**Kick-off memo: driverless eight-row riding rice transplanter**

A rental firm wants a riding transplanter that plants a paddy by itself, because its customers can't find skilled drivers in the short season. Hirers are strangers to the machine, so it will meet stones, banks and careless washing. We expect to build 100 a year. It is a premium product: a lost planting day costs the firm more than a dearer part.

**Field and crop**
- Eight rows, 300 mm apart. Mats are 580 x 280 x 30 mm and weigh about 7 kg wet.
- Hills about 17 or 22 cm apart, set at the depot; planting depth selectable from 20 to 40 mm.
- At least 1.6 m/s while planting, in 160 mm of mud over a hard pan. The pan may differ by 40 mm between left and right wheels.
- Rows within 50 mm of the planned line.
- At the headland it turns straight into the neighbouring pass, without shunting.

**Load**
- At least 20 mats, taken aboard from the bank, an 80 kg rider and 80 kg of fertiliser.
- Fertiliser goes into the soil 40 to 70 mm beside each row, up to 400 kg/ha.

**Size and duty**
- Empty mass under 950 kg.
- It passes a 3.2 m field gate and parks in a 3.8 m bay.
- Eight-hour days, far from mains power; short stops to replenish it are fine.

**Safety and upkeep**
- A rider, an attendant on the bank or a failure of the controls must each be able to stop it. It must then hold itself, loaded, on a 15° ramp.
- A hirer can drive it by hand.
- A stone must not wreck the planting drive.
- Daily checks need no tools.

**Our works**
We build farm machinery. Our gear hobber cuts round spur gears only, and our panel router takes 1,220 mm of width.

**Design reasoning**

**What the mud and the load ask for**

I start with mass. An 850 kg machine, 22 mats, 80 kg of fertiliser and a rider come to about 1,160 kg, or 11.4 kN. If mud drags at 0.3 of the weight, the wheels must push 3.4 kN. At 1.86 m/s that is 6.4 kW before losses.

A battery is tempting for a driverless machine. But 8 kW for eight hours is 64 kWh, over 400 kg at 0.15 kWh/kg, which breaks the mass limit. I take a 16 kW diesel. If half its power reaches the wheels, they push 4.3 kN at 1.86 m/s.

A stepped gearbox would need a clutch and a shift for every reversal. A hydrostatic transmission needs one lever, which a small linear actuator swings 20° each way. Two 65:19 spur stages and two 2:1 bevel pairs give 46.8:1 to the front wheels, so 2,560 rpm at the transmission gives 1.86 m/s.

The wheels run 1,200 mm apart, midway between rows. With lugs up to 90 mm wide they stay 105 mm from the row lines. The rear axle rolls 2.5° each way on two pins, so with the front axle level the rear wheels follow a pan that is 1,200 x sin 2.5° = 52 mm out. Its 40 x 80 x 4 beam in S355 takes the wheel loads, which spares the drive line between the final drives. With 5 kN a wheel, doubled for a bump, the moment where the beam leaves its centre plate is 10 kN x 0.52 m = 5.2 kN m. On 17.0 cm³ that is 306 MPa, under the 355 MPa yield. Fatigue at the plate's welds isn't in that sum, and must be worked out before release.

The engine would balance the planter better in the nose. But the steering column and its gear run down the middle of the hood, with the battery and electronics around them. The engine goes under the seat. That leaves the front axle light, which stays open until weights at the bumper are sized.

**Turning inside one pass**

The next pass lies 2.4 m away. With a 1,150 mm wheelbase, I let the inner wheel turn about 54° and the outer 38°. The mean radius is 1.15 m, so the U-turn is 2.30 m wide. The rear axle has no differential, so a clutch at each side lets the inner wheel go.

I allow 200 N m at each kingpin. Straight ahead, the levers are 185 mm at the pitman arm and 144 mm at the knuckle, so the arm needs 2 x 200 x 185/144 = 514 N m. The boosted steering gear gives 600. A 400 W servo with a 30:1 reducer turns the column through a 1:1 gear pair. A hirer at the steering wheel turns the idle servo along, which saves a dog clutch but adds effort.

**Hills that follow the wheels**

Separate motors could drive the planter, but spacing would then depend on software. I take the drive from the rear axle: one rear wheel turn, 2.98 m, makes 13.8 hills, 216 mm apart. Swapping the two change gears gives 168 mm.

One arm per row would have to turn at 515 rpm. Two arms on a rotor halve that. The claw must cut the mat at a shallow angle and enter the mud steeply. Non-round planetary gears do this, but our hobber can't cut them. I use equal round gears, so each planet keeps its direction. A slot in the planet turns a crank whose shaft stands 6 mm off the planet's axis. With an 11.5 mm crank the arm swings asin(6/11.5) = 31° each way. A cam holds back a spring-loaded rod, then releases it to push the plug off the claw.

The table shuttles 280 mm in 20 picks of 14 mm, and belts feed the mats 14 mm at each end. A 60 N m slip clutch in the planter shaft guards against stones, and the claws are cheap wearing parts.

The planter hangs on parallel links, so the claws and table keep their angle at every height; a single arm would tip them. Planter and mats weigh about 2.9 kN. With the 620 mm links level they need 1.8 kN m. A 40 mm cylinder at 130 bar gives 16.3 kN on a 203 mm lever, or 3.3 kN m. At the top it still gives 2.7 against 1.65.

Four floats ride on the mud, and a feeler on one of them steers the lift. Three pivot holes give depths of 17, 30 and 43 mm. A worm motor levels the planter through a toothed sector with 380 N m. Mats and a 60 kg table, 140 mm off centre, ask for about 235 N m.

**Mats from the bank**

The table takes 16 mats, which is too few. Each side gets three folding trays, for 22 in all, and a smaller fixed tray below them. Unfolded, the trays form a roller rail that reaches 0.7 m ahead of the bumper, over the bank. Fixed rails would make the machine 4.0 m long, too long for the bay, so they fold into a stack. The outer trays hang 440 and 300 mm from the motor's shaft, on opposite sides, so they partly balance. With only the front and middle trays loaded it needs under 50 N m, and the gearmotor gives 60.

Two hoppers hold about 100 litres. Rollers meter 16 cc a turn into an air stream, which carries the granules to openers 55 mm beside the rows.

**Made a hundred at a time**

The frame is welded box section, with laser-cut plates notched to sit over the beams. Most gear cases are sand-cast A356 with walls of about 5 mm or more and 1.5° draft, faced and bored afterwards. All eight bevel cases come from one pattern, one of them bored for larger bearings, and the bevel sets are bought, as we can't cut them. Most drive shafts are sawn from bright hexagon bar, which drives broached gears without keyways.

Hood, deck and covers are vacuum-formed ASA. The deck is 1,310 mm wide and 1,330 mm long, too much for the router, so I split it under the floor mats. Hoppers, tank and floats are rotationally moulded HDPE. Folding trays and metering housings, at 600 and 800 a year, are injection-moulded, because their bearings and seats form in one shot.

**Stopping, wiring and building it**

The stop button, the remote's relay and the computer's watchdog lie in series. If any opens, the drive supply drops, the transmission's bypass opens and a spring brake comes on. The planter stops with the wheels. The foot pedal opens the bypass and sets the brake directly. The brake's 60 N m becomes 60 x 46.8/0.325 = 8.6 kN at the ground; the 15° ramp needs 3.0 kN.

A satellite receiver with corrections gives ten positions a second, and an inertial unit fills the 186 mm between them. Control leads run under the deck, and the planter's branch follows the top link.

Both axles go up under the welded chassis as one unit. Engine, steering, wheels, links and planter follow, then tank, deck, electrics, covers, hoppers, antenna and racks. For daily checks the seat tips forward, and two thumb screws free the engine hatch.

**Against the brief**

Met by calculation:
- speed, 1.86 m/s against 1.6 at the drag assumed, and spacing, 168 and 216 mm
- depth, 17 to 43 mm in three steps
- 22 mats, and about 95 kg of fertiliser at up to 470 kg/ha, 55 mm from the row
- width, 2.77 m against 3.2, and parked length, at most 3.47 m against 3.8, with the planter part-raised and the centre sight upright
- daily checks of oil and coolant without tools
- a stop for the rider, one for the attendant and one for a failed computer

Missed:
- pan difference: 52 mm at one axle with the other level, but not 40 mm at both in opposite ways
- holding on the 15° ramp: the brake is strong enough, but with its nose uphill and the planter raised the loaded machine is likely to tip back
- a stop for a failed node board: the computer must open the loop when one falls silent
- careless washing, for which much of the electrics has no rating
- people in its path, whom nothing detects
- carrying the rider safely: the front axle shaft is too thin to be trusted, and a break drops a wheel

The turn isn't shown: 2.30 m is the mean of about 2.0 m by the outer wheel's angle and 2.6 m by the inner's, and slip in the mud could use up the 0.1 m to spare. It is to be tested, and needs more steering lock if it runs wide. The mass of 850 kg is an estimate, to be weighed. Drag, row accuracy, stopping distance, hand-steering effort and the stone clutch are to be tested. So is full speed at 168 mm, where the rotors turn at about 330 rpm. The clutch leaves each rotor about 11 N m, which may prove tight. One jammed rotor can draw 60 x 2 x 15/20 = 90 N m, and its gears and pins have yet to be checked for that. The tank's 12 litres last about 3.5 hours at 10 kW, so a day takes two refills. Cost is not yet worked out.

Weak spots remain. The model doesn't yet have the changes due before release: it still has the 22 mm front axle shaft with its smaller bearings, the 2.5° stops, and the air duct, control box and rear cover unaltered, and it lacks the scanners, the bumper weights, the levelling pinion's guard and the speed lever's own line to the actuator.
- The front axle shaft is the shaft I trust least: 2.5 kN x 95 mm on 1.1 cm³ is about 215 MPa in rotating bending, and needs a fatigue test. A break drops a wheel under the rider, so before release it must take the rear axle's 32 mm hexagon: 215 x (22/32)³ = 70 MPa, with larger bearings. How these, the gear, the seal and the hub fit the knuckle is still to be worked out.
- Bearing seats are 0.03 mm tight in aluminium, and a 52 mm seat loses that when it warms by about 50 K. They need a tighter fit or a retaining compound.
- If the pan tilts the two axles 40 mm in opposite ways, the rear axle meets its stop and one wheel goes light. Before release the stops must open to 4°, since asin(80/1,200) = 3.8°, with the legs and the jointed shaft still clear, the air duct raised, the control box moved and the rear cover's sides cut back: a rear tyre then lifts 40 mm, and the duct is 35 mm above it, while the tyres' tops lean into the other two. How far each has to move is still to be worked out.
- Driving by hand still needs the computer, as the speed lever only sends it a signal. Before release the lever must reach the transmission's actuator without it.
- Careless washing isn't answered: the control box is IP66, but much else, such as the fuse box, servo driver, blower and worm motors, has no rating, and must get one.
- The levelling pinion runs open to the mud, and needs a guard.
- Nothing detects people, so an attendant must watch. Before release it needs scanners that cover its whole path and, like the pedal, open the bypass and set the brake, with their places still to be worked out and their range set by the measured stopping distance. In the stop loop they would also cut off the tray motors when the attendant stands at the nose to load.
- Pairs of rows can't be shut off for a narrow last pass. Whether hirers need that is a question for the rental firm.
- The planter doesn't fold, so it overhangs a 2.5 m lorry bed. We must also ask the firm how it will move the machine.
- The brake is strong enough for the 15° ramp, but with the loaded planter raised the nose is light. Whether the machine tips back with its nose uphill is to be tested. With 5 kN on each rear wheel, its centre of mass lies 1.4/11.4 x 1,150 = 141 mm ahead of the rear axle, and it tips if that centre is above 141/tan 15° = 526 mm, which is likely. Weights at the bumper, 1,930 mm ahead of that axle and 750 mm up, must come before the test and the release, sized from weighed axle loads. With the centre guessed at 900 mm, balance alone takes 11.4 x (900 x tan 15° - 141)/(1,930 - 750 x tan 15°) = 0.66 kN, or 67 kg, so whether enough weight fits in the 100 kg left under the mass limit must still be checked.

design.py (build123d, millimetres) builds the pieces and their assembly, and ends with product, the parts list, where each made piece names the folder of its shop programs. Part 1 of 8:

FILE: design.py
"""Driverless eight-row riding rice transplanter. The nose points to -y, the front axle lies at y = 0, the machine's left side is +x."""
from collections import defaultdict
from contextlib import contextmanager
from functools import cache, wraps
from itertools import accumulate, pairwise
from math import acos, asin, atan, cos, degrees, hypot, pi, radians, sin, sqrt, tan

from build123d import *


X, Y, Z = Vector(1, 0, 0), Vector(0, 1, 0), Vector(0, 0, 1)
SIDES = {1: "left", -1: "right"}
ROW, ROWS = 300, 8
ROW_X = [(k - (ROWS - 1) / 2) * ROW for k in range(ROWS)]
TRACK, WHEELBASE = 1200, 1150
FRONT_R, REAR_R = 325, 475  # wheel radii
DECK_Z, DECK_T = 800, 4
LEAD_IN, WASHER_T, LATHE_L = 0.5, 1.6, 1000
RIVET_HOLE = {5: 7, 6: 9, 8: 11}  # for blind rivet nuts, by thread

# Chassis; box sections are (width, height, wall)
RAIL, BEAM, POST, UPRIGHT, ARM = (40, 80, 3), (40, 40, 2.5), (50, 50, 2.5), (30, 30, 2.5), (20, 20, 2.5)
RAIL_X, RAIL_Y = 312, (-640, 1240)
BEAM_Z = DECK_Z - DECK_T - BEAM[1] / 2
RAIL_TOP = BEAM_Z - BEAM[1] / 2
RAIL_Z, RAIL_OUT = RAIL_TOP - RAIL[1] / 2, RAIL_X + RAIL[0] / 2
BEAM_Y, BEAM_LENGTH, LONG_BEAM_LENGTH = (-600, -400, 0, 485, 940), 1060, 1240
FLOOR_BAR, FRONT_FLOOR_X, REAR_FLOOR_X = (5, 25), (270, 400, 465, 525), (0, 135, 270, 400, 475, 545, 615)  # bars on edge under the deck
MOUNT_X, STAY_X, MAT_SCREW_X, GRID_SCREW_X = 90, 182, 370, 515  # holes of every cross beam
OUTRIGGER_Y, OUTRIGGER_END = (-190, 210, 610), 980
LOW_BEAM_Y, LOW_BEAM_Z, LOW_BEAM_LENGTH = -430, 590, 1620
STUB_L = RAIL_TOP - RAIL[1] - LOW_BEAM_Z - POST[1] / 2
MAST_BEAM_Y, RADIATOR_Y, RADIATOR_BOLTS = 1170, 767, (-70, 70)

# Transmission; gears are (module, teeth, shift)
BACKLASH, DRAFT, CASE_WALL, EAR_H = 0.2, 1.5, 6, 14
HEX, AXLE_HEX, SLIP = 22, 32, 0.15  # hexagon shafts across flats, and the play of a broached bore on them
PRESS = 0.03  # a seat is so much smaller than its bearing, bush or dowel
BEARING_SEAT, BEARING_W, LIP_D = 52 - PRESS, 15, 47
AXLE_BEARING_SEAT, DOWEL_HOLES = 72 - PRESS, (6.05, 6 - PRESS)  # a dowel slips into one half and is pressed into the other
PAD, PAD_BOLTS, FLANGE_T = 82, [(i * 30, j * 30) for i in (1, -1) for j in (1, -1)], 8  # the face by which all cases bolt together
AXLE_TUBE, PILOT_D, PILOT_L = (52.3, 60.3), 58, 3  # each axle tube is turned at both ends, and enters the pad through its flange
NECK_DOWELS, NECK_DOWEL_D = [(s * 14, -40) for s in SIDES], 10  # they carry the torque where a bevel case hangs by its neck
SLEEVE_SEAT, SLEEVE_LIP, SLEEVE_BORE, CARRIER_SOCKET, SIDE_GEARS = 62 - PRESS, 56, 26, 17, 36  # for the differential's sleeve, which drives the rear axle
FINAL_FOOT, FOOT_T, FINAL_FOOT_BOLTS, FINAL_FOOT_DOWELS, OUTER_BEARING_Z = 136, 12, [(i * 52, j * 52) for i in SIDES for j in SIDES], [(0, s * 55) for s in SIDES], 60
AXLE_BEAM, LEG_BOLTS = (40, 80, 4), (925, 975, 1215)  # the rear axle's beam, and where the legs of its cradle bolt to the rails
SWAY_Z, SWAY, CRADLE_Y, CRADLE_T, SOLE_T = 380, 2.5, (868, 1164), 20, 25  # the rear axle rolls in the cradle, so its wheels follow a pan that is 52 out of true
CHANGE_GEARS, CHANGE_C, CHANGE_DOWN, CHANGE_FLOOR, CHANGE_HALF = ((2, 30, 0), (2, 34, 0)), 64, 36, 18, 33.5  # as fitted the hills are 216 apart; with the two gears swapped, 168
CHANGE_SCREWS, CHANGE_DOWELS = [(x, s * y) for x, y in ((-49, 38), (CHANGE_C + 40, 46)) for s in SIDES], [(CHANGE_C / 2 - 6, s * 50) for s in SIDES]
GEARBOX_PLUGS, FINAL_PLUGS, BEVEL_PLUG = [(58, -74), (60, 32), (20, 76)], [(95, 0), (-100, 73), (-100, -73)], (-55, 0)  # the first of a list is the filler
SHAFT_Z = 600  # height of the drive line
STAGE_PINION, STAGE_WHEEL, STAGE_C, STAGE_W = (2.5, 19, 0), (2.5, 65, 0), 105, 28
FINAL_PINION, FINAL_WHEEL, FINAL_C = (3, 15, 0.3), (3, 88, -0.3), 154.5
BEVEL_MODULE, BEVEL_TEETH, BEVEL_FACE = 4, (15, 30), 21
POT_R, POT_MOUTH, POT_FLOOR, POT_PAD, COVER_PAD, NECK, NECK_SEAT = 80, 52, 40, 62, 72, 110, 80  # bevel case, from the cones' apex
POT_EAR_R, SPIGOT_D, SPIGOT_H, PINION_TOE, WHEEL_TOE = 85, 148, 4, 41, 20
GEARBOX_IN, GEARBOX_PAD, FINAL_IN, FINAL_PAD = 54, 76, 20, 44  # half widths
GEARBOX_BOLTS = [(x, s * y) for x, y in ((-76, 76), (20, 107), (125, 106), (236, 57)) for s in (1, -1)]
GEARBOX_DOWELS = [(-105, 0), (271, 0)]
FINAL_BOLTS = [(x, s * y) for x, y in ((-124, 96), (30, 154), (165, 69)) for s in (1, -1)]
FINAL_DOWELS = [(-155, 0), (213, 0)]
HANGER_BOLTS = [(s * 105, RAIL_Z - SHAFT_Z) for s in (1, -1)]
RAIL_BOLTS = [*[y for y, _ in HANGER_BOLTS], *LEG_BOLTS]
KINGPIN_X, SHORT_TUBE, CLUTCH_L = RAIL_OUT + FLANGE_T + NECK, 49, 100
PROP_X = GEARBOX_PAD + SHORT_TUBE + 2 * FLANGE_T + POT_PAD
FINAL_X = RAIL_OUT + FLANGE_T + CLUTCH_L + FINAL_PAD
FINAL_ANGLE = degrees(asin((SHAFT_Z - REAR_R) / FINAL_C))
CROSS_Y = WHEELBASE - FINAL_C * cos(radians(FINAL_ANGLE))
NECK_PIN, PROP_L, TOE_STUB = NECK - PINION_TOE + 3, 265, 12  # a cross pin beside a neck bearing stops its shaft
PROP_PINS, KINGPIN_BEARING_Z = (TOE_STUB - 4, TOE_STUB + NECK_PIN), (36, 88)
PTO_TILT, SWIVEL_H, YOKE_L, YOKE_THROAT = 10, 88, 70, 36
CLUTCH_SHAFT_L = 2 * CHANGE_HALF - 4 + YOKE_L - YOKE_THROAT

# Wheels: rim tube (ring radius, diameter, wall); lugs (count, thickness, width)
FRONT_RIM, REAR_RIM, TYRE_W = (258, 32, 3), (398, 48.3, 2.5), (84, 72)
FRONT_LUGS, REAR_LUGS = (24, 18, 84), (16, 18, 90)
HUB_AF, HUB_L, SPOKE = 65, 54, (25, 30)

# Engine and HST. The engine stands under the seat, behind the slotted cover
CRANK, PUMP = (720, 630), (220, 680)  # (y, z) of the two pulleys
BELT_X, PULLEY_D, PULLEY_W, GROOVE = 255, 140, 44, 10
HST_X, HST_TOP, TRUNNION_X, HST_ARM, HST_SWING = (116, 232), 728, 170, 80, 20
ACTUATOR_L, ACTUATOR_STROKE = 220, 60
BUFFER_H, BELT_SLIDE = 25, 12  # the engine slides so far each way in its slots, to fit and tighten the belt
ENGINE_STAY_X, STAY_Y, STAY_Z = 208, (318, 562), CRANK[1]  # a strut beside the belt takes its pull off the rubber mounts
TAIL_PIPE = [(-50, 900, 900), (-50, 994, 900), (-50, 994, 470)], 32, 1.5, 48
ANCHOR_STRAP = [(-20, -2), (23, -2), (23, 50)], 4, 30  # straps are (middle line, thickness, width)

# Steering
WHEEL_CENTRE, STEERING_WHEEL_D, RAKE = (0, 80, 1470), 376, 25
COLUMN_HEX, DASH_DOWN, SERVO_DOWN = 17, 320, 640  # the last two along the column, from the wheel
SERVO_GEAR, SERVO_SHAFT, SERVO_C, STEERING_RATIO = (2, 45, 0), (14, 5), 90, 10.5
SERVO_CASE_BOLTS = [(-57, 0), (SERVO_C + 57, 0), (SERVO_C / 2, 57), (SERVO_C / 2, -57)]
BOOSTER_BOLTS, SERVO_BOLTS, STEERING_GEAR_BOLTS = [[(i * x, j * y) for i in SIDES for j in SIDES] for x, y in ((20, 20), (24.75, 24.75), (75, 50))]
PITMAN_Y, PITMAN_PIN, KNUCKLE_PIN, PITMAN_SWING = -300, (20, 184), (90, -150), 36
ARM_Z = FRONT_R + NECK + 2 * FLANGE_T
ROD_END_L, JAM_NUT = 32, 6
TIE_ROD_L = hypot(KINGPIN_X + KNUCKLE_PIN[0] - PITMAN_PIN[0], KNUCKLE_PIN[1] - PITMAN_Y - PITMAN_PIN[1])

# Lift linkage; points are (y, z)
LINK_L, LINK_DROP, LINK_GAP, LINK_T, RAM_AT = 620, 24, 250, 12, 520
LIFT_RANGE, LINK_BRACES = (-15, 2 * LINK_DROP), (130, 330)  # from 138 below the working height, where the planter stands on the wheels' ground, to 504 above it
LINK_PIVOT, RAM_PIVOT, RAM_CLOSED, RAM_STROKE = (1230, 660), (1230, 440), 415, 240
CHEEK_X, PIN_D = 50, 25  # inner face of the mast's and the hitch's plates
LINK_X = CHEEK_X + FLANGE_T + 0.5
PIN_X, RAM_PIN_X = LINK_X + LINK_T + 0.2, CHEEK_X + FLANGE_T + 0.2
ROLL_Y, ROLL_Z, ROLL_SWING, ROLL_SECTOR, ROLL_PINION, ROLL_C = 1862, 470, 5, (4, 120, 0), (4, 18, 0), 276
ROLL_HOUSING_L, ROLL_BUSH_L, ROLL_GAP, ROLL_HOUSING_BOLTS = 86, 30, 2.1, [(s * 37, z) for s in SIDES for z in (40, 72)]
ROLL_END = ROLL_HOUSING_L + 4.2  # the roll shaft, through both bushes

# Planter
LINE, CHAIN_C, CHAIN_SLOPE, SHUTTLE_C = (1946.6, 258.2), 383, 13.5, 478.5  # for chains of 98 and 118 pitches
ROTOR = LINE[0] + CHAIN_C * cos(radians(CHAIN_SLOPE)), LINE[1] + CHAIN_C * sin(radians(CHAIN_SLOPE))
CASE_X, FEED_X, CHAIN_IN, CHAIN_BOSS, SUN_HEX = [(k - 1.5) * 2 * ROW for k in range(4)], 150, 10, 70, 34
SPROCKETS, CHAIN_PITCH = (20, 15), 9.525  # 515 hills a minute in each row at full speed
SET_SCREW_Z = -6
LINE_END = CASE_X[-1] + CHAIN_IN + BEARING_W + 0.5
HANGER_EARS, CHAIN_BOLTS, CHAIN_DOWELS = [(70, 53), (140, 53)], [(330, 54), (105, -52), (255, -54)], [(70, -52), (CHAIN_C + 53, 0)]
FLOAT_EARS, FLOAT_EAR_H, TENSIONER_EYE = [(140, -52), (315, -54)], 20, (300, -33.5)
LINE_TUBE, LINE_TUBE_X, LINE_TUBE_GAP = (35, 38), (-545, -60, 560), 2  # the line shaft runs in tubes, which hang from the planter beam at these places
# Each planet keeps its direction. Its slot turns a crank on the arm's shaft, which stands CRANK_OFFSET off the planet's axis, so the claw swings 31 degrees each way:
#   it cuts the plug at 27 degrees below level and sets it at 75, 30 deep, with the stems 7 off upright; over the ground its tip goes in and out through a hole 14 long.
ROTOR_GEAR, ROTOR_BACKLASH, ROTOR_TEETH_Z, CRANK_R, CRANK_OFFSET, ROTOR_PIN = (2, 24, 0), 0.06, (1, 13), 11.5, 6, 8
ROTOR_MOUTH, ROTOR_COVER_T, ROTOR_IN, ARM_BEARING_Z, ROTOR_H, SUN_LAND, CAM_LAND, CAM_HEX = 84, 12, 21.5, 26.5, 46, 40, 32, 27
ROTOR_SCREWS = [(x, s * 36) for x in (-84, 0, 84) for s in SIDES]
IDLER_R = ROTOR_GEAR[0] * ROTOR_GEAR[1]
ARM_R, CLAW_PLANE, ROTOR_PIN_Z = 2 * IDLER_R - CRANK_OFFSET, ROW / 2 - ROTOR_MOUTH, ROTOR_H - 10
CLAW_SLOPE, CLAW_REACH, CLAW_SEAT, CLAW_T, CLAW_SCREWS = 46.5, 137, 14, 2.5, (72, 84)  # the slope is the middle of the swing
SLOT_WAY = CHAIN_SLOPE + 135
ROTOR_POSE, CRANK_LEAD = SLOT_WAY + 90, SLOT_WAY - 180 - CLAW_SLOPE
# The snail cam holds the push rod back from before the pick until the claw is 28 deep. There its step lets the spring throw the rod out by CAM_LIFT
CAM_R, CAM_LIFT, CAM_LEAD, CAM_LOW, CAM_Z, NOSE_R = 10.5, 16, 8, 50, (-12, -6), 3
SLIDER_W, SLIDER_T, SLIDER_TAIL, SPRING_SEAT, SLIDER_BAR, ROD_GUIDE, FORK_T = 22, 10, -19, 13, (55, 63), (66, 92), 4  # along the arm, with the rod thrown out
ROD_STEM = 14  # the push rod's tail reaches so far into the spring, and keeps it from buckling
CAM_ROOM = 2 * (CAM_R + CAM_LIFT + 0.8), CAM_Z[1] + 0.3  # diameter and floor
ARM_MOUTH, ARM_FLOOR, ARM_BACK, ARM_HUB, ARM_LID_T = -12.5, 5.7, 10, 22, 3
ARM_PLAN = [(ROD_GUIDE[1], CLAW_SEAT, 2), (64, CLAW_SEAT, 10.5), (57, 19.5, 4.5), (34, 19.5, 9), (13, 32, 22), (-16, 32, 18), (-39, 14, 18)]
ARM_LID_SCREWS = [(x, s * y) for x, y in ((-20, 24), (50, 15.4)) for s in SIDES]
FLOAT_Z, FLOAT_H, FLOAT_WALL, FLOAT_BOW = 160, 32, 4, (1728, 24)  # level on the mud; the bow rises from that y at that angle
FLOAT_DROOP, FLOAT_SWING = 8, 12.2  # without mud under it, a float hangs so far below level; from there it can rise so far
FLOAT_PLAN = [(170, 1650, 50), (230, 1720, 40), (230, 1795, 22), (80, 1795, 30), (80, 2480, 50)]
OPENER_X, OPENER_Y = 205, 1812

# Seedling table, in its own frame: x across, s up the slope, n out of its floor
TABLE_ORIGIN, TABLE_SLOPE, SHUTTLE = (0, 2216, 282), 55, 140
PLANTER_BEAM, PLANTER_BEAM_AT, PLANTER_BEAM_L = (60, 60, 3), (195, -68), 2200
PICK_RAIL = [(97, 30), (97, -4), (124, -4), (124, -30), (134.4, -30), (134.4, -12), (128, -8), (128, 0), (101, 0), (101, 30)]  # the mats stand on its lip, and the claws bite 14 into them
TAKE, TAKE_SCREW_S = (-4, 6), 129.2  # moved so far along the slope, the pick rail gives bites of 18 to 8. Thumb screws set it
TABLE_RAIL = [(146, -30), (182, -30), (182, -26), (154, -26), (154, -14), (146, -14)]
GLIDE_SEAT = [(143.7, -22), (143.7, -12), (156.3, -12), (156.3, -22)]
SLIDE_BAR, GLIDE = [(141, -22), *GLIDE_SEAT, (185, -22), (185, -3), (141, -3)], [*GLIDE_SEAT, (154.3, -22), (154.3, -13.95), (145.7, -13.95), (145.7, -22)]
TOP_S, MIDDLE_S, LOW_S, ROLLER_S, ROLLER_N, GUARD_ROD_S = 980, 600.1, 172, (270, 540), -19.5, (260, 760)
GUARD_ROD_N, HOLDER_N, HOLDER_S, HOLDER_D = 150, 36, (100, 700), 6  # the cross tubes clear the seedlings; the rods lie 3 over the mat's soil
TOP_BAR = [*[(TOP_S + s * u, n) for s in (1, -1) for u, n in [(19, -15 if s < 0 else -3), (19, -33), (7.5, -33), (7.5, -30), (15, -30), (15, -9)][::s]], (TOP_S - 28, -15), (TOP_S - 28, -3)]
SIDE_T, SIDE_WALL, SIDE_SCREWS, EXTENSION, EXTENSION_PITCH = 30, 4, [(MIDDLE_S, -13), (TOP_S - 22, -9)], (-136, 136, -20, 200), 37
TABLE_W, LANE_S, LANE_T, LANE_SCREW_X, BELT_OFFSET = ROWS * ROW, (135, 1020), 3, 110, 65
TUBE_END = TABLE_W / 2 + SIDE_T + 14  # of the rollers and cross tubes, outside their collars
RAIL_SEAT_X, TABLE_POST_X, TABLE_POST_N = (-1090, -600, 0, 600, 1090), (-710, -190, 190, 710), -83
RAIL_SCREW_X, RAIL_SCREW_S = 14, 161
RAIL_SCREWS, TAKE_SCREWS = [(x, RAIL_SCREW_S) for x in RAIL_SEAT_X], [(x + RAIL_SCREW_X, TAKE_SCREW_S) for x in RAIL_SEAT_X if x >= 0]
SHUTTLE_X, SHUTTLE_N, SHUTTLE_SPAN, SHUTTLE_CHAIN_X, SHUTTLE_LEAD = 450, -122, 260, 760, 28
STRIKER_T, BEARER_X, BEARER_W, BEARER_SCREWS = 20, 120, 20, (320, 490)
GUARD_R, GUARD_H, GUARD_T, GUARD_STUDS = 48, 50, 3, (120, 340)
SIDE_GUARD = [(1060, 2023.9, 385.5), *[(x, y, 333.9) for x, y in ((1060, 1950.2), (1060, 1850), (1375, 1850), (1375, 2200), (1285, 2200))]], 22, 2, 45  # bent tubes are (corners, diameter, wall, radius)
STRAP_X, DEPTH_STEPS = FLOAT_EAR_H + 0.5, (-13, 0, 13)  # three holes for each float's pivot plant 43, 30 or 17 deep
FRONT_FLOAT_STRAP, REAR_FLOAT_STRAP = [([(STRAP_X + 2, top), (STRAP_X + 2, FLOAT_Z + FLOAT_H + 2), (64, FLOAT_Z + FLOAT_H + 2)], 4, width) for top, width in ((280, 40), (304, 60))]

# Deck; plans are the left half, with corners (x, y, radius)
FORM_DRAFT, MAT_T, GRID_T, STEP_GRID_T, GRID_BAR, GRID_FRAME = 4, 4, 12, 20, 6, 14
RIM_GAP = 1  # a trimmed rim stands so far clear of its neighbour
DECK_PLAN, DECK_H = [(0, -830, 1500), (590, -665, 70), (585, -90, 40), (655, -5, 40), (655, 560, 30)], 28
DECK_CORNER, STEERING_HATCH, ENGINE_NOTCH = 10, (-170, 170, -368, -100), (-230, 230, 440, 600)
DECK_SEAM = BEAM_Y[1] + 12  # under the mats; the router takes 1220 of width
MAT_PLAN = [(162, -612, 4), (562, -515, 75), (562, -262, 4), (401, -262, 4), (401, 425, 4), (327, 385, 30), (264, 290, 80), (264, 150, 60), (238, 70, 60), (236, -320, 400), (218, -490, 400)]
MAT_SCREWS = [(MAT_SCREW_X, BEAM_Y[1]), (GRID_SCREW_X, BEAM_Y[1]), (MAT_SCREW_X, BEAM_Y[2])]
GRID_PLAN = [(407, -256), (564, -256), (564, -80), (636, 2), (636, 515), (520, 506), (407, 432)]
GRID_SCREWS, GRID_PITCH, GRID_SLANT = [(GRID_SCREW_X, y) for y in BEAM_Y[2:4]], (36, 68), 30
DECK_SCREWS = [*[(s * x, y) for s in SIDES for x, y in (*MAT_SCREWS, *GRID_SCREWS, (STAY_X, BEAM_Y[1]), (STAY_X, BEAM_Y[2]))], (0, BEAM_Y[0]), (0, BEAM_Y[1])]
DECK_WINDOWS = [(420, -243), (551, -243), (551, -75), (600, -20), (420, -20)], [(420, 20), (623, 20), (623, 465), (480, 465), (420, 425)]

# Bumper, antenna frame, centre sight
BUMPER_Z, BUMPER_D = 750, 42
BUMPER = [(x, y, BUMPER_Z, r) for x, y, r in ((600, -470, 0), (600, -668, 85), (0, -835, 1500), (-600, -668, 85), (-600, -470, 0))], BUMPER_D, 2, 85
BUMPER_LOOP_X, BUMPER_LOOP = (175, 405), ([(-110, 0, 0), (-110, 0, -18), (-72, 0, -76), (72, 0, -76), (110, 0, -18), (110, 0, 0)], 16, 0, 25)
STAY_PLATE_X, FRAME_D, FOOT_Y, FOOT_BOLTS = RAIL_X - RAIL[0] / 2 - FLANGE_T, 19, -800, (722, 778)
FRAME_X, CROSSBAR, TOP_BAR_AT = STAY_PLATE_X - 10 - FRAME_D / 2, (-745, 1316), (-405, 1485)
ANTENNA_Y, ANTENNA_Z, ANTENNA_T, IMU_Y = -830, 1545, 5, -672
SIGHT_PIVOT, SIGHT = (-790, 790), ([(0, 16, 10), (0, -62, -38.75), (0, -62, 640)], 14, 0, 24)

# Hood, and what stands on it
# Body and cap lie on one skin. Its sections fan out from an axis across the machine; a row is (angle over the deck, reach, fullness, roundness of the ridge, height of the spine)
HOOD_AXIS, HOOD_W, HOOD_LEAN, HOOD_BACK, HOOD_T = (110, 750), 234, 0.05, 60, 4
HOOD_ROWS = [(0, 871, 5.6, 0.06, 0), (12, 852, 6.6, 0.07, 0), (24, 837, 8.1, 0.28, 0), (36, 807, 10.6, 0.34, 3), (48, 774, 10.6, 0.43, 7), (60, 742, 10.6, 0.47, 9), (72, 712, 10.6, 0.47, 9), (84, 684, 10.6, 0.47, 9)]
HOOD_STATIONS, SPINE_FLANK = (0, 0.05, 0.11, 0.17, 0.22, 0.27, 0.32, 0.38, 0.46, 0.56, 0.66, 0.76, 0.84, 0.9), (0.21, 0.31)  # over the crown, in shares of the half width
HOOD_CHEEK = (0.9, 0.75, 0.55, 0.3, 0.05)  # and on down the side, in shares of the last station's reach
HOOD_FRONT, HOOD_SLOPE, CAP_LAP, CAP_GAP, CAP_T = (0, -715, 992), 27.5, 24, 1, 3  # the body's top, which the cap hides and laps over
CAP_SCREWS, HOOD_SCREWS = [(x, -169) for x in (-150, -50, 50, 150)], (440, 495)
CAP_CREASE, CAP_CREASE_R = [(49, 0.3, -3.5), (48, 0.6, 2.5), (45.5, 0.82, -3.5)], 9  # across each rear corner: (angle, share, height)
LENS_AT, LENS_FACING = (125, -520, 1165), (0.6, -0.55, 0.55)
LENS_CORNERS = [(43, -662, 1054, 5), (153, -573, 1085, 160), (193, -455, 1136, 200), (188, -312, 1245, 5), (135, -465, 1222, 200), (55, -551, 1209, 14)]
LAMP_AT, LAMP_SKEW, LAMP_BOWLS = (96, 255), 24, [(-84, 50, 26), (-8, 84, 46), (78, 68, 41)]  # bowls are (along the insert, diameter, height)
DASH_SCREWS, DASH_T, JACKET_TOP, POD_DOWN, POD_Y = (-60, -10), 5, 90, 160, -205  # the last three along the column's frame
SERVICE_HATCH = (-155, 155, 385, 520)  # under the cap: to the battery, the fuses and the computer
LEVER_AT, LEVER_SWING, STOP_AT, KEY_AT, THROTTLE_AT = (-75, 35), 20, (110, -40), (100, 25), (-120, -65)
PEDAL_AT, PEDAL_PITCH, PEDAL_HEEL, PEDAL_SWING = (-(REAR_FLOOR_X[1] + REAR_FLOOR_X[2]) / 2, 190), 100, (50, 20), 16  # behind the hood
LEVER_STALK = [(15, 0, 0), (-75, 0, 0), (-200, 0, 125), (-200, 0, 220)], 12, 0, 24

# Rear cover and seat
COVER_X, COVER_T, COVER_END, COVER_H, HUMP_H = 678, 4, 975, 175, 212
COVER_SEAT, COVER_GAP = COVER_T + 0.05, 1.5  # the studs' shoulders leave room for the sheet at its thickest; the rim clears the step grids
COVER_SIDE = [(525, 0), (560, 80, 60), (700, COVER_H, 90)]
HUMP_PLAN, VENT_X, VENT_PITCH, VENT = [(215, 300, 90), (295, 420, 130), (295, 1150, 70)], 436, 31, (12, 95)
GRILLE_X, GRILLE_ENDS = range(-132, 133, 24), (95, 170)
SEAT_STUD_X, COVER_STUD_X, SEAT_Z, SEAT_BOLTS = 145, 445, 1060, (600, 820)
SEAT_BASE_T, SEAT_HINGE_Y, SEAT_TIP = 12, 440, 78  # the seat tips forward past its balance, and uncovers the engine hatch
HATCH, HATCH_LAP, HATCH_SCREWS = (-105, 105, 540, 870), 15, [(0, 520), (0, 890)]
COVER_BEAD_X, COVER_BEAD_R, COVER_BEAD_H = 624, 16, 7

# Steps, tank and side guides
STEP_X, STEP_D, STEP_L, UPPER_STEP, UPPER_STEP_Z = (670, 977), 25, 398, (700, 970, 800, 1090), 900
STEP_SCREWS, UPPER_STEP_SCREWS, STEP_HANGER_X = (720, 880), (880, 1000), 805
FOOT_STEP, FOOT_STEP_LEAN = ([(0, -100, 0), (0, -100, -320), (0, 100, -320), (0, 100, 0)], 16, 0, 25), 15
GUIDE_SWING = {1: (-100, 172), -1: (-103, 172)}
TANK_AT, TANK, TANK_WALL, TANK_DRAFT, TANK_BEARER_X = (-780, -42), (236, 340, 180), 4, 6, 180  # sizes at the rim, between the straps
GUIDE_PIVOT, GUIDE_X, GUIDE_ROD = (1050, OUTRIGGER_Y[0], 810), 4.5 * ROW, (365, 943)

# Fertilizer
HOPPER_X, HOPPER_Y, HOPPER_Z, HOPPER_H, HOPPER_W, FUNNEL_H, HOPPER_WALL = (28, 915), 1205, 1150, 325, 230, 140, 4
METER_PITCH, METER_Z, METER_W, METER_D, METER_WALL, METER_CELLS, CELL_ROWS = 186, 1080, 86, 44, 3.5, 5, 15
METER_X = [(k + 1) * METER_PITCH - METER_W / 2 for k in range(ROWS // 2)]
METER_STATIONS = [(-65, 15, 15, 9), (-40, 17, 17, 9), (-12, 42, 36, 8), (31, 43, 37, 8), (58, 66, 38, 16), (70, 68, 38.5, 16)]  # a funnel's (level, half width, half depth, corner)
METER_FLANGE, METER_SCREW_X, METER_BOLT, THROAT, BRUSH_Z = (88, 42), 78, (22, -47), (126, 56), 20
LATCH_X, LID_H, LID_T, LID_LIP, FITTING_DOWN, FITTING_SCREWS, HINGE_L = 495, 30, 3, 15, 78, [(10, 0), (-10, 0)], 300
LID_AXIS, LID_SWING, LATCH_AXIS, LATCH_SWING, LEAF_SCREWS = (43, 9), 105, (24, 14), 60, (138, 9.5)  # axes are (up, out) from the fitting's screws
DUCT, DUCT_Y, DUCT_Z, DUCT_X, HOSE_D = (60, 60, 3), HOPPER_Y - 62, 1015, (-844, 900), 24
METER_SHAFT_X = DUCT_X[0] - 50

# Spare seedling racks. Points (u, v) lie in the rack's frame: u to the rear, v up, from the main pivot
RACK_POST_X, RACK_POST_TOP, RACK_UPRIGHTS = 675, 1090, ((LOW_BEAM_Y, 1425), (-30, 1618))
RACK_FOOT, RACK_FOOT_BOLTS = 120, [(s * 46, s * 46) for s in SIDES]
# The main link carries all three trays, the middle one RACK_CRANK from its shaft. A rocker keeps the middle tray near level, and two more links keep the others parallel to it
RACK_PIVOT, RACK_LINK, RACK_CRANK, RACK_STACKED, RACK_SWING, STACK_TILT, RACK_PIN = (-372, 1577), 370, 70, 33, 148, 3, (220, 45)
ROCKER_EAR, ROCKER_L, ROCKER_STACKED = (330, 81), 74, 32
MAIN_LINK_TUBE, LINK_TUBE, LINK_END, LINK_EYE = (35, 15, 2), (25, 15, 2), 16, 12.2
HEAD_X, HEAD_T, LINK_ROOM, CARRIER_X = 630, 6, 16, 686
TRAY_ARM_U, TRAY_ARM_L, TRAY_X, TRAY_SCREW_X, CARRIER_END = (-277, 154), 305, 876, 48, 293
RACK_HOUSING_PLAN = [(-92, 146, 90), (40, 136, 90), (122, 86, 60), (205, 76, 46), (205, -30, 90), (165, -102, 60), (-30, -138, 120), (-125, -110, 46), (-153, 36, 130)]
RACK_HOUSING_H, RACK_HOUSING_R, RACK_HOUSING_T, RACK_HOUSING_STUDS = 62, 36, 3, [(-80, 20), (156, 0)]
TRAY_T, TRAY_H, TRAY_SKIRT, TRAY_COLLAR, TRAY_WALL_H, TRAY_LIP_H, MOULD_DRAFT = 3, 22, 15, 10, 35, 8, 1
TRAY_PLAN = [(44, -300, 10), (74, -395, 28), (172, -395, 46), (172, 270, 8), (64, 270, 10), (47, 340, 12)]
TRAY_SLOT_X, TRAY_SLOT_W, TRAY_SLOTS, TRAY_REAR_SLOTS = 92, 48, ((-258, -166), (-106, 106)), ((172, 282), (168, 210))  # the last are the middle one and the outer ones
PRONG_WINDOW, TONGUE_WINDOW, TRAY_WALL_FRONT = (101, 133, -368, -316), (-20, 20, 300, 322), -272
TRAY_ROLLER, TRAY_ROLLER_U, TRAY_AXLE, TRAY_CRADLE_X, TRAY_CRADLE_W = (24, 48), (-136, 135), (5, 290), (46, 134), 12  # rollers and axles are (diameter, length)
LOW_TRAY_AT, LOW_TRAY_ARM_Y = (820, -355), (LOW_BEAM_Y, -280)
LOW_TRAY_PLAN = [(-105, -300, 35), (105, -300, 35), (115, -190, 30), (235, -112, 30), (235, 112, 30), (115, 190, 30), (105, 300, 35), (-105, 300, 35)]
# Wire baskets for the scoop boards. Their rungs hang from the top wire, at these distances from its rear corner
BASKET_X, HOLDER_WIRE, RUNG_D, RUNG_DROP, HOLDER_RUNGS = 520, 7, 6, 190, {1: (40, 160, 280, 400), -1: (25, 145, 265)}
BOARD_HOLDERS = {1: [(x, y, z) for z, way in ((1605, 1), (1480, -1)) for x, y in [(600, -30), (BASKET_X, -30), (BASKET_X, -572), (600, -572)][::way]],
                 -1: [(-HEAD_X, -110, 1610), (-BASKET_X, -110, 1610), (-BASKET_X, -490, 1412), (-612, -490, 1412), (-612, LOW_BEAM_Y - UPRIGHT[0] / 2, 1412)]}
BEACON_U, RACK_LEAD = -195, (594, -400)

# Electrics; boxes are (length, width, height)
BATTERY, BATTERY_Y = (238, 129, 203), -500
PANEL_Y, PANEL_W, PANEL_H = 28, 340, 290
PANEL_UNITS = {"guidance computer": ((130, 100, 42), (-82, 225)), "gnss receiver": ((130, 80, 36), (82, 235)), "servo driver": ((130, 90, 40), (82, 135)),
               "converter": ((130, 56, 34), (-82, 135)), "fuse box": ((130, 62, 44), (-82, 65))}
CONTROL_BOX, CONTROL_AT, BOARD, BOARD_PITCH = (150, 250, 60), (458, 777), (120, 72, 1.6), 77
SOCKET, LEAD_PITCH = (8, 28), 11  # how far a socket stands out, and its height over its board
BOARD_HOLES, BOARD_HOLE_D = [(i * 55, j * 31) for i in SIDES for j in SIDES], 3.2
LINK_SENSOR_AT, TILT_SENSOR_AT, HEIGHT_SENSOR_AT = (230, 0), (-120, 0), (-370, 2078, 262)
FEELER_L, FEELER_R = 110, 6


# ---------------------------------------------------------------- parts list
PIECES, THREADS = {}, []
S235, S355, C45, CRMO, CASE_STEEL, STAINLESS = "mild steel S235", "structural steel S355", "steel C45", "alloy steel 42CrMo4", "case-hardening steel 16MnCr5", "stainless steel 304"
A356, AL6061, AL6063 = "aluminium A356", "aluminium 6061-T6", "aluminium 6063-T6"
BLACK, GREY, ZINC = "black paint", "#b9bfc4 paint", "zinc steel"
WHITE, BLUE, NAVY, LIGHT, DARK = "#f2f0ea plastic", "#146fd0 plastic", "#26419c plastic", "#c9d0d4 plastic", "#26282c plastic"


def title(make):
    return make.__name__[5:].replace("_", " ").capitalize()


def listed(**entry):
    """Enters a piece in the parts list, with the threads that its function gives it."""
    def enter(make):
        PIECES[title(make)] = dict(entry) if "bought" in entry else {"folder": make.__name__[5:], **entry}

        @cache
        @wraps(make)
        def build():
            THREADS.clear()
            part = make()
            if THREADS:
                PIECES[title(make)]["threads"] = list(THREADS)
            return part
        return build
    return enter


def made(material, finish, **more):
    return listed(material=material, finish=finish, **more)


def bought(name, material=None, finish=None, grams=None, **more):
    return listed(bought=name, **{k: v for k, v in dict(material=material, finish=finish, grams=grams, **more).items() if v})


# ---------------------------------------------------------------- features, added to the open BuildPart or BuildSketch
def at(origin, z=Z, x=None):
    return Plane(origin=origin, x_dir=x, z_dir=z).location


def across(x, y=0, z=0, side=1):
    """A frame whose z runs across the machine and whose x points to the rear."""
    return at((x, y, z), X * side, Y)


def spot(place, *point):
    return (place * Pos(*point)).position


def heading(place, way=Z):
    return spot(place, *way) - place.position


def polar(r, angle):
    return r * cos(radians(angle)), r * sin(radians(angle))


def whole(half):
    """A symmetric outline from its half at x >= 0."""
    return [*half, *[(-p[0], *p[1:]) for p in half[::-1] if p[0]]]


def block(x0, x1, y0, y1, z0, z1, r=0, mode=Mode.ADD, place=Pos()):
    with BuildPart() as feature:
        with Locations(((x0 + x1) / 2, (y0 + y1) / 2, (z0 + z1) / 2)):
            Box(abs(x1 - x0), abs(y1 - y0), abs(z1 - z0))
        if r:
            fillet(feature.edges(), r)
    add(place * feature.part, mode=mode)


def boss(start, way, d, length, mode=Mode.ADD):
    with Locations(at(start, way)):
        Cylinder(d / 2, length, align=(Align.CENTER, Align.CENTER, Align.MIN), mode=mode)


def hole(start, way, d, depth):
    boss(start, way, d, depth, Mode.SUBTRACT)


def thread(start, way, d, length, male=False):
    pitch = {3: 0.5, 4: 0.7, 5: 0.8, 6: 1, 8: 1.25, 10: 1.5, 12: 1.75, 15.875: 2.309}[d]
    THREADS.append({"male": male, "d": d, "pitch": pitch, "from": list(start), "to": list(Vector(start) + Vector(way) * length)})


def tapped(start, way, d, depth):
    hole(start, way, d, depth)
    thread(start, way, d, depth)


def hexagon(af, z0, z1, mode=Mode.ADD, x=0):
    with BuildSketch(Plane((x, 0, z0))) as section:
        RegularPolygon(af / 2, 6, major_radius=False)
    extrude(section.sketch, z1 - z0, mode=mode)


def outline(corners, r=0):
    """A sketch through corners (x, y) or (x, y, radius)."""
    with BuildSketch() as sketch:
        turn = sum(a[0] * b[1] - a[1] * b[0] for a, b in zip(corners, [*corners[1:], corners[0]]))
        Polygon(*[c[:2] for c in corners[::1 if turn > 0 else -1]], align=None)
        for c in corners:
            if radius := (c[2] if len(c) > 2 else r):
                fillet(sketch.vertices().sort_by_distance((*c[:2], 0))[0], radius)
    return sketch.sketch


def shrunk(sketch, by):
    return Face(sketch.face().outer_wire().offset_2d(-by))


def turned(profile, mode=Mode.ADD, place=Pos()):
    """A profile of (diameter, z), revolved about z."""
    revolve(place * (Plane.XZ * outline([(p[0] / 2, *p[1:]) for p in profile])), Axis(place.position, heading(place)), mode=mode)


def ring(bore, d, z0, z1):
    turned([(bore, z0), (d, z0), (d, z1), (bore, z1)])


def seat(start, way, d, depth):
    """A bored seat with its lead-in."""
    turned([(0, 0), (d + 2 * LEAD_IN, 0), (d, LEAD_IN), (d, depth), (0, depth)], Mode.SUBTRACT, at(start, way))


def plate(corners, t, holes=(), r=0, z=0):
    """A flat plate with through holes (x, y, diameter)."""
    extrude(Pos(0, 0, z) * outline(corners, r), t)
    for x, y, d in holes:
        hole((x, y, z), Z, d, t)


def square(x0, x1, y0, y1):
    return [(x0, y0), (x1, y0), (x1, y1), (x0, y1)]


def box_tube(length, w, h, wall):
    """Box section, centred along x."""
    with BuildSketch(Plane.YZ) as section:
        RectangleRounded(w, h, wall + 1)
        RectangleRounded(w - 2 * wall, h - 2 * wall, 1, mode=Mode.SUBTRACT)
    extrude(section.sketch, length / 2, both=True)


def centre_line(corners, radius):
    """Straights and arcs through corners (x, y, z) or (x, y, z, radius), in order."""
    points, edges = [Vector(c[:3]) for c in corners], []
    last = points[0]
    for a, b, c, corner in zip(points, points[1:], points[2:], corners[1:]):
        r, u, v = corner[3] if len(corner) > 3 else radius, (b - a).normalized(), (c - b).normalized()
        back = r * tan(radians(u.get_angle(v)) / 2)
        edges += [Edge.make_line(last, b - u * back), Edge.make_tangent_arc(b - u * back, u, b + v * back)]
        last = b + v * back
    return [*edges, Edge.make_line(last, points[-1])]


def bent(corners, d, wall, radius):
    """Bent tube, or rod if the wall is 0."""
    line = centre_line(corners, radius)
    with BuildSketch(Plane(line[0] @ 0, z_dir=line[0] % 0)) as section:
        Circle(d / 2)
        if wall:
            Circle(d / 2 - wall, mode=Mode.SUBTRACT)
    sweep(section.sketch, Wire(line))


def folded(corners, t, width):
    """A strap whose middle runs through corners (x, y), with inside radii of 1.5 t, centred along z."""
    line = centre_line([(*c, 0) for c in corners], 2 * t)
    with BuildSketch(Plane(line[0] @ 0, x_dir=Z, z_dir=line[0] % 0)) as section:
        Rectangle(width, t)
    sweep(section.sketch, Wire(line))


def pear(r1, length, r2):
    """A sketch round two circles on the x axis."""
    lean = degrees(acos((r1 - r2) / length))
    (ax, ay), (bx, by) = polar(r1, lean), polar(r2, lean)
    with BuildSketch() as sketch:
        with BuildLine():
            ThreePointArc((ax, ay), (-r1, 0), (ax, -ay))
            Line((ax, -ay), (length + bx, -by))
            ThreePointArc((length + bx, -by), (length + r2, 0), (length + bx, by))
            Line((length + bx, by), (ax, ay))
        make_face()
    return sketch.sketch


def spur_teeth(module, teeth, shift, z0, z1, sector=None, backlash=BACKLASH):
    """Involute teeth of 20 degrees, the first of them centred on +x. A sector has only the teeth of that range."""
    pitch_r, pressure = module * teeth / 2, radians(20)
    base, tip, root = pitch_r * cos(pressure), pitch_r + module * (1 + shift), pitch_r - module * (1.25 - shift)
    foot = max(base, root)

    def flank(r, k, hand):
        roll = acos(min(1, base / r))
        half = (pi / 2 + 2 * shift * tan(pressure) - backlash / module) / teeth + tan(pressure) - pressure - tan(roll) + roll
        return polar(r, 360 * k / teeth + hand * degrees(half))

    with BuildSketch(Plane.XY.offset(z0)) as section:
        with BuildLine():
            if sector:
                Polyline(flank(root, sector[0], -1), (0, 0), flank(root, sector[-1] + 1, -1))
            for k in sector or range(teeth):
                for hand in (1, -1):
                    ThreePointArc(*[flank(r, k, hand) for r in (foot, (foot + tip) / 2, tip)])
                    if foot > root:
                        Line(flank(root, k, hand), flank(foot, k, hand))
                Line(flank(tip, k, -1), flank(tip, k, 1))
                Line(flank(root, k, 1), flank(root, k + 1, -1))
        make_face()
    extrude(section.sketch, z1 - z0, dir=Z)


# ---------------------------------------------------------------- standard parts
def hex_bolt(d, length):
    af, high = {8: (13, 5.3), 10: (16, 6.4), 12: (18, 7.5), 15.875: (24, 10)}[d]
    with BuildPart() as p:
        hexagon(af, 0, high)
        boss((0, 0, 0), -Z, d, length)
    return p.part


def cap_screw(d, length):
    head, key = {3: (5.5, 2.5), 4: (7, 3), 5: (8.5, 4), 6: (10, 5), 8: (13, 6)}[d]
    with BuildPart() as p:
        turned([(0, -length), (d, -length), (d, 0), (head, 0), (head, d), (0, d)])
        hexagon(key, d / 2, d, Mode.SUBTRACT)
    return p.part


def button_screw(length):
    with BuildPart() as p:
        turned([(0, -length), (6, -length), (6, 0), (10.5, 0), (10.5, 0.9), (5.2, 3.3), (0, 3.3)])
        hexagon(4, 1.2, 3.3, Mode.SUBTRACT)
    return p.part


def shoulder_screw(d, length):
    size, tail, head, high, key = {8: (6, 11, 13, 5.5, 4), 12: (10, 16, 18, 9, 6)}[d]
    with BuildPart() as p:
        turned([(0, -length - tail), (size, -length - tail), (size, -length), (d - 0.03, -length), (d - 0.03, 0), (head, 0), (head, high), (0, high)])
        hexagon(key, high / 2, high, Mode.SUBTRACT)
        thread((0, 0, -length), -Z, size, tail, male=True)
    return p.part


def nut(d, high, collar=0):
    af = {6: 10, 10: 16, 12: 18}[d]
    with BuildPart() as p:
        hexagon(af, 0, high)
        boss((0, 0, 0), Z, 0.88 * af, high + collar)
        hole((0, 0, 0), Z, d, high + collar)
    return p.part


def rivet_nut(d, length, floor=0):
    """Flush head on z = 0. The bulge that it sets behind the wall is not drawn."""
    with BuildPart() as p:
        boss((0, 0, 0), -Z, RIVET_HOLE[d], length + floor)
        tapped((0, 0, 0), -Z, d, length)
    return p.part


def raceway(d, width):
    return [(d, 0), (d + 7, width / 2), (d, width)]


def outer_ring(race, d, width):
    with BuildPart() as p:
        turned([(d, width), (d, 0), *raceway(race + 0.1, width)])
    return p.part


def inner_ring(bore, race, width, hex_bore=True):
    with BuildPart() as p:
        turned([(bore * (not hex_bore), width), (bore * (not hex_bore), 0), *raceway(race, width)])
        if hex_bore:
            hexagon(bore, 0, width, Mode.SUBTRACT)
    return p.part


def sleeve(bore, d, length):
    with BuildPart() as p:
        ring(bore, d, 0, length)
    return p.part


def circlip(groove, d, t, gap):
    with BuildPart() as p:
        ring(groove, d, 0, t)
        block(0, d, -gap / 2, gap / 2, 0, t, mode=Mode.SUBTRACT)
    return p.part


def lip_seal(shaft, d, width):
    with BuildPart() as p:
        turned([(shaft, 0), (d, 0), (d, width), (d - 4, width), (d - 4, 2), (shaft + 4, 2), (shaft + 4, width - 1), (shaft, width - 1)])
    return p.part


@bought("ISO4017 M8x16")
def make_bolt_m8x16():
    return hex_bolt(8, 16)


@bought("ISO4017 M8x20")
def make_bolt_m8x20():
    return hex_bolt(8, 20)


@bought("ISO4017 M8x30")
def make_bolt_m8x30():
    return hex_bolt(8, 30)


@bought("ISO4017 M12x35")
def make_bolt_m12x35():
    return hex_bolt(12, 35)


@bought("ISO4017 M10x25")
def make_bolt_m10x25():
    return hex_bolt(10, 25)


@bought("ISO4017 M12x65")
def make_bolt_m12x65():
    return hex_bolt(12, 65)


@bought("ISO4762 M3x8")
def make_screw_m3x8():
    return cap_screw(3, 8)


@bought("ISO4762 M5x10")
def make_screw_m5x10():
    return cap_screw(5, 10)


@bought("ISO4762 M5x25")
def make_screw_m5x25():
    return cap_screw(5, 25)


@bought("ISO4762 M6x60")
def make_screw_m6x60():
    return cap_screw(6, 60)


@bought("ISO4762 M8x25")
def make_screw_m8x25():
    return cap_screw(8, 25)


@bought("ISO4762 M8x90")
def make_screw_m8x90():
    return cap_screw(8, 90)


@bought("ISO4026 M5x6")
def make_set_screw():
    with BuildPart() as p:
        boss((0, 0, 0), -Z, 5, 6)
        hexagon(2.5, -2, 0, Mode.SUBTRACT)
    return p.part


@bought("ISO7380 M6x12")
def make_screw_m6x12():
    return button_screw(12)


@bought("ISO7380 M6x16")
def make_screw_m6x16():
    return button_screw(16)


@bought("ISO7380 M6x20")
def make_screw_m6x20():
    return button_screw(20)


@bought("ISO7380 M6x35")
def make_screw_m6x35():
    return button_screw(35)


@bought("hex-bore ball bearing 22 x 52 x 15, triple-lip seals", "bearing steel", "steel", 90)
def make_shaft_bearing_outer():
    return outer_ring(34, 52, 15)


@bought("hex-bore ball bearing 22 x 52 x 15, triple-lip seals", "bearing steel", "steel", 60)
def make_shaft_bearing_inner():
    return inner_ring(22, 34, 15)


SHAFT_BEARING = make_shaft_bearing_outer, make_shaft_bearing_inner


@bought("double-row hex-bore ball bearing 22 x 52 x 30, triple-lip seals", "bearing steel", "steel", 180)
def make_neck_bearing_outer():
    return outer_ring(34, 52, 30)


@bought("double-row hex-bore ball bearing 22 x 52 x 30, triple-lip seals", "bearing steel", "steel", 115)
def make_neck_bearing_inner():
    return inner_ring(22, 34, 30)


NECK_BEARING = make_neck_bearing_outer, make_neck_bearing_inner


@bought("hex-bore ball bearing 32 x 72 x 17, triple-lip seals", "bearing steel", "steel", 190)
def make_axle_bearing_outer():
    return outer_ring(48, 72, 17)


@bought("hex-bore ball bearing 32 x 72 x 17, triple-lip seals", "bearing steel", "steel", 120)
def make_axle_bearing_inner():
    return inner_ring(32, 48, 17)


AXLE_BEARING = make_axle_bearing_outer, make_axle_bearing_inner


@bought("hex-bore ball bearing 32 x 62 x 15, sealed", "bearing steel", "steel", 105)
def make_sleeve_bearing_outer():
    return outer_ring(44, 62, 15)


@bought("hex-bore ball bearing 32 x 62 x 15, sealed", "bearing steel", "steel", 75)
def make_sleeve_bearing_inner():
    return inner_ring(32, 44, 15)


SLEEVE_BEARING = make_sleeve_bearing_outer, make_sleeve_bearing_inner


@bought("hex-bore ball bearing 17 x 40 x 12, sealed", "bearing steel", "steel", 42)
def make_column_bearing_outer():
    return outer_ring(26, 40, 12)


@bought("hex-bore ball bearing 17 x 40 x 12, sealed", "bearing steel", "steel", 26)
def make_column_bearing_inner():
    return inner_ring(17, 26, 12)


COLUMN_BEARING = make_column_bearing_outer, make_column_bearing_inner


@bought("tapered roller bearing 32008 X, 40 x 68 x 19", "bearing steel", "steel", 120)
def make_upper_kingpin_bearing_outer():
    return outer_ring(49, 68, 19)


@bought("tapered roller bearing 32008 X, 40 x 68 x 19", "bearing steel", "steel", 155)
def make_upper_kingpin_bearing_inner():
    return inner_ring(40, 49, 19, hex_bore=False)


UPPER_KINGPIN_BEARING = make_upper_kingpin_bearing_outer, make_upper_kingpin_bearing_inner


@bought("tapered roller bearing 32009 X, 45 x 75 x 20", "bearing steel", "steel", 150)
def make_lower_kingpin_bearing_outer():
    return outer_ring(55, 75, 20)

@bought("tapered roller bearing 32009 X, 45 x 75 x 20", "bearing steel", "steel", 195)
def make_lower_kingpin_bearing_inner():
    return inner_ring(45, 55, 20, hex_bore=False)


LOWER_KINGPIN_BEARING = make_lower_kingpin_bearing_outer, make_lower_kingpin_bearing_inner


@bought("double-row ball bearing 3002-2RS, 15 x 32 x 13", "bearing steel", "steel", 30)
def make_planet_bearing_outer():
    return outer_ring(21, 32, 13)


@bought("double-row ball bearing 3002-2RS, 15 x 32 x 13", "bearing steel", "steel", 17)
def make_planet_bearing_inner():
    return inner_ring(15, 21, 13, hex_bore=False)


PLANET_BEARING = make_planet_bearing_outer, make_planet_bearing_inner


@bought("rotary shaft seal 32 x 47 x 7, type AS, nbr", "rubber", "black rubber", 14)
def make_front_hub_seal():
    return lip_seal(32, 47, 7)


@bought("rotary shaft seal 45 x 62 x 7, type AS, nbr", "rubber", "black rubber", 22)
def make_rear_hub_seal():
    return lip_seal(45, 62, 7)


@bought("rotary shaft seal 50 x 75 x 10, type AS, nbr", "rubber", "black rubber", 45)
def make_kingpin_seal():
    return lip_seal(50, 75, 10)


@bought("rotary shaft seal 40 x 52 x 7, type AS, nbr", "rubber", "black rubber", 13)
def make_rotor_seal():
    return lip_seal(SUN_LAND, 52, 7)


@bought("rotary shaft seal 32 x 42 x 5, type AS, nbr", "rubber", "black rubber", 7)
def make_arm_seal():
    return lip_seal(CAM_LAND, 42, 5)


@bought("rod wiper seal 8 x 14 x 4, metal case, nbr", "rubber", "black rubber", 1.5)
def make_push_rod_seal():
    return sleeve(8, 14, 4)


@bought("sintered bronze bush 8 x 10 x 20", "bronze", "bronze", 4)
def make_push_rod_bush():
    return sleeve(8.05, 10, 20)


@bought("buffer washer 8.5 x 11 x 3, nbr", "rubber", "black rubber", 0.2)
def make_push_rod_buffer():
    return sleeve(8.5, 11, ROD_GUIDE[0] - SLIDER_BAR[1])


@bought("external circlip DIN 471 40 x 1.75", "spring steel", "blackened steel", 6, flexible=True)
def make_kingpin_circlip():
    return circlip(37.5, 46, 1.75, 5)


@bought("external circlip DIN 471 25 x 1.2", "spring steel", "blackened steel", 2, flexible=True)
def make_pin_circlip():
    return circlip(23.9, 30, 1.2, 4)


@bought("heavy washer 11 x 50 x 4", "steel", ZINC, 59)
def make_end_washer():
    return sleeve(11, 50, 4)


@bought("grease nipple DIN 71412 A M6", "steel", ZINC, 3)
def make_grease_nipple():
    with BuildPart() as p:
        hexagon(7, 0, 3)
        turned([(0, -5.5), (6, -5.5), (6, 3), (4, 5), (6.5, 8), (3, 10), (0, 10)])
        thread((0, 0, 0), -Z, 6, 5.5, male=True)
    return p.part


@bought("heavy washer 11 x 32 x 4", "steel", ZINC, 22)
def make_small_end_washer():
    return sleeve(11, 32, 4)


@bought("hardened dowel pin ISO 8734 6 x 16", "steel", "steel", 3.5)
def make_dowel():
    return sleeve(0, 6, 16)


@bought("hardened dowel pin ISO 8734 10 x 28", "steel", "steel", 17)
def make_axle_dowel():
    return sleeve(0, NECK_DOWEL_D, 28)


def oil_plug(cap=0):
    with BuildPart() as p:
        turned([(0, -6), (12, -6), (12, 0), (18, 0), (18, 2), (0, 2)])
        hexagon(13, 2, 7)
        if cap:
            turned([(0, 7), (9, 7), (9, cap - 8), (16, cap - 8), (16, cap - 2), (12, cap), (0, cap)])
        thread((0, 0, 0), -Z, 12, 6, male=True)
    return p.part


@bought("oil plug M12 with captive seal", "steel", ZINC, 18)
def make_oil_plug():
    return oil_plug()


@bought("filler plug M12 with captive seal and breather valve", "steel", ZINC, 26)
def make_breather_plug():
    return oil_plug(18)


@bought("spring pin ISO 8752 5 x 26", "spring steel", "blackened steel", 2.5)
def make_spring_pin():
    return sleeve(3, 5, 26)


@bought("spring pin ISO 8752 5 x 45", "spring steel", "blackened steel", 4.5)
def make_rotor_spring_pin():
    return sleeve(3, 5, 45)


@bought("spring pin ISO 8752 5 x 60", "spring steel", "blackened steel", 6)
def make_long_spring_pin():
    return sleeve(3, 5, 60)


@bought("shoulder screw ISO 7379 8 x 20, M6", "steel", "blackened steel", 15)
def make_shoulder_screw_8():
    return shoulder_screw(8, 20)


@bought("shoulder screw ISO 7379 12 x 16, M10", "steel", "blackened steel", 38)
def make_shoulder_screw_12():
    return shoulder_screw(12, LINK_ROOM)


@bought("DIN137 M6")
def make_wave_washer():
    return sleeve(6.4, 12, 0.5)


@bought("ISO7040 M6")
def make_lock_nut_m6():
    return nut(6, 5.2, 1.8)


@bought("ISO7040 M12")
def make_lock_nut_m12():
    return nut(12, 10.8, 3.6)


@bought("ISO4035 M10")
def make_thin_nut_m10():
    return nut(10, 5)


@bought("ISO4035 M12")
def make_thin_nut_m12():
    return nut(12, 6)


@bought("knurled blind rivet nut M5, small head", "steel", ZINC, 1.5)
def make_rivet_nut_m5():
    return rivet_nut(5, 8)


@bought("knurled blind rivet nut M6, small head", "steel", ZINC, 3)
def make_rivet_nut_m6():
    return rivet_nut(6, 11)


@bought("sealed closed-end rivet nut M6 for plastics", "stainless steel", "stainless steel", 5)
def make_sealed_rivet_nut():
    return rivet_nut(6, 15, 1)


@bought("knurled blind rivet nut M8, small head", "steel", ZINC, 5)
def make_rivet_nut_m8():
    return rivet_nut(8, 13)


# ---------------------------------------------------------------- chassis
def member(length, section):
    with BuildPart() as p:
        box_tube(length, *section)
    return p.part


@made(S355, BLACK)
def make_chassis_rail():
    with BuildPart() as p:
        box_tube(RAIL_Y[1] - RAIL_Y[0], *RAIL)
        for y in RAIL_BOLTS:
            hole((y - sum(RAIL_Y) / 2, -RAIL[0] / 2, 0), Y, 17.5, RAIL[0])
        for y in RADIATOR_BOLTS:
            hole((RADIATOR_Y + y - sum(RAIL_Y) / 2, 0, RAIL[1] / 2), -Z, RIVET_HOLE[8], RAIL[2])
    return p.part


@made(S235, BLACK)
def make_crush_tube():  # keeps the hanger bolts from squeezing the rail
    return sleeve(13.2, 17.2, RAIL[0])


def cross_beam(length):
    with BuildPart() as p:
        box_tube(length, *BEAM)
        for x in sorted({s * x for x in (0, MOUNT_X, STAY_X, MAT_SCREW_X, GRID_SCREW_X) for s in SIDES}):
            hole((x, 0, BEAM[1] / 2), -Z, RIVET_HOLE[8 if abs(x) == MOUNT_X else 6], BEAM[2])
    return p.part


@made(S355, GREY)
def make_cross_beam():
    return cross_beam(BEAM_LENGTH)


@made(S355, GREY)
def make_long_cross_beam():
    return cross_beam(LONG_BEAM_LENGTH)


def floor_bar(bay):
    with BuildPart() as p:
        Box(BEAM_Y[bay + 1] - BEAM_Y[bay] - BEAM[0], *FLOOR_BAR)
    return p.part


@made(S355, BLACK)
def make_front_floor_bar():
    return floor_bar(1)


@made(S355, BLACK)
def make_rear_floor_bar():
    return floor_bar(2)


@made(S355, GREY)
def make_outrigger():
    return member(OUTRIGGER_END - RAIL_OUT, BEAM)


@made(S235, BLACK)
def make_low_beam():
    return member(LOW_BEAM_LENGTH, POST)


@made(S235, BLACK)
def make_low_beam_stub():
    return member(STUB_L, BEAM)


@made(S355, BLACK)
def make_mast_beam():
    return member(2 * RAIL_X - RAIL[0], RAIL)


# ---------------------------------------------------------------- castings: each stands on its joint face; stock is the machining allowance
def drafted(sketch, z0, z1, edge=0):
    with BuildPart() as feature:
        extrude(Pos(0, 0, z0) * (shrunk(sketch, z0 * tan(radians(DRAFT))) if z0 < 0 else sketch), z1 - z0, dir=Z, taper=DRAFT)
        if edge:
            chamfer(feature.edges().group_by(Axis.Z)[-1], edge)
    add(feature.part)


def cast_boss(x, y, d, z0, z1, r=0):
    foot, top = (d - 2 * (z - max(z0, 0)) * tan(radians(DRAFT)) for z in (z0, z1))
    turned([(0, z0), (foot, z0), (top, z1, r), (0, z1)], place=Pos(x, y))


def cast_pad(x, z0, z1):
    drafted(outline(square(x - PAD / 2, x + PAD / 2, -PAD / 2, PAD / 2), 10), z0, z1)


def case_holes(bolts, dowels, threaded):
    for x, y in bolts:
        tapped((x, y, 0), Z, 8, EAR_H) if threaded else hole((x, y, 0), Z, 9, EAR_H)
    for x, y in dowels:
        hole((x, y, 0), Z, DOWEL_HOLES[threaded], EAR_H)


def pad_holes(x, z):
    """The pilot bore and the threads of a pad."""
    seat((x, 0, z), -Z, PILOT_D, PILOT_L + 0.5)
    for u, v in PAD_BOLTS:
        tapped((x + u, v, z), -Z, 8, 15)
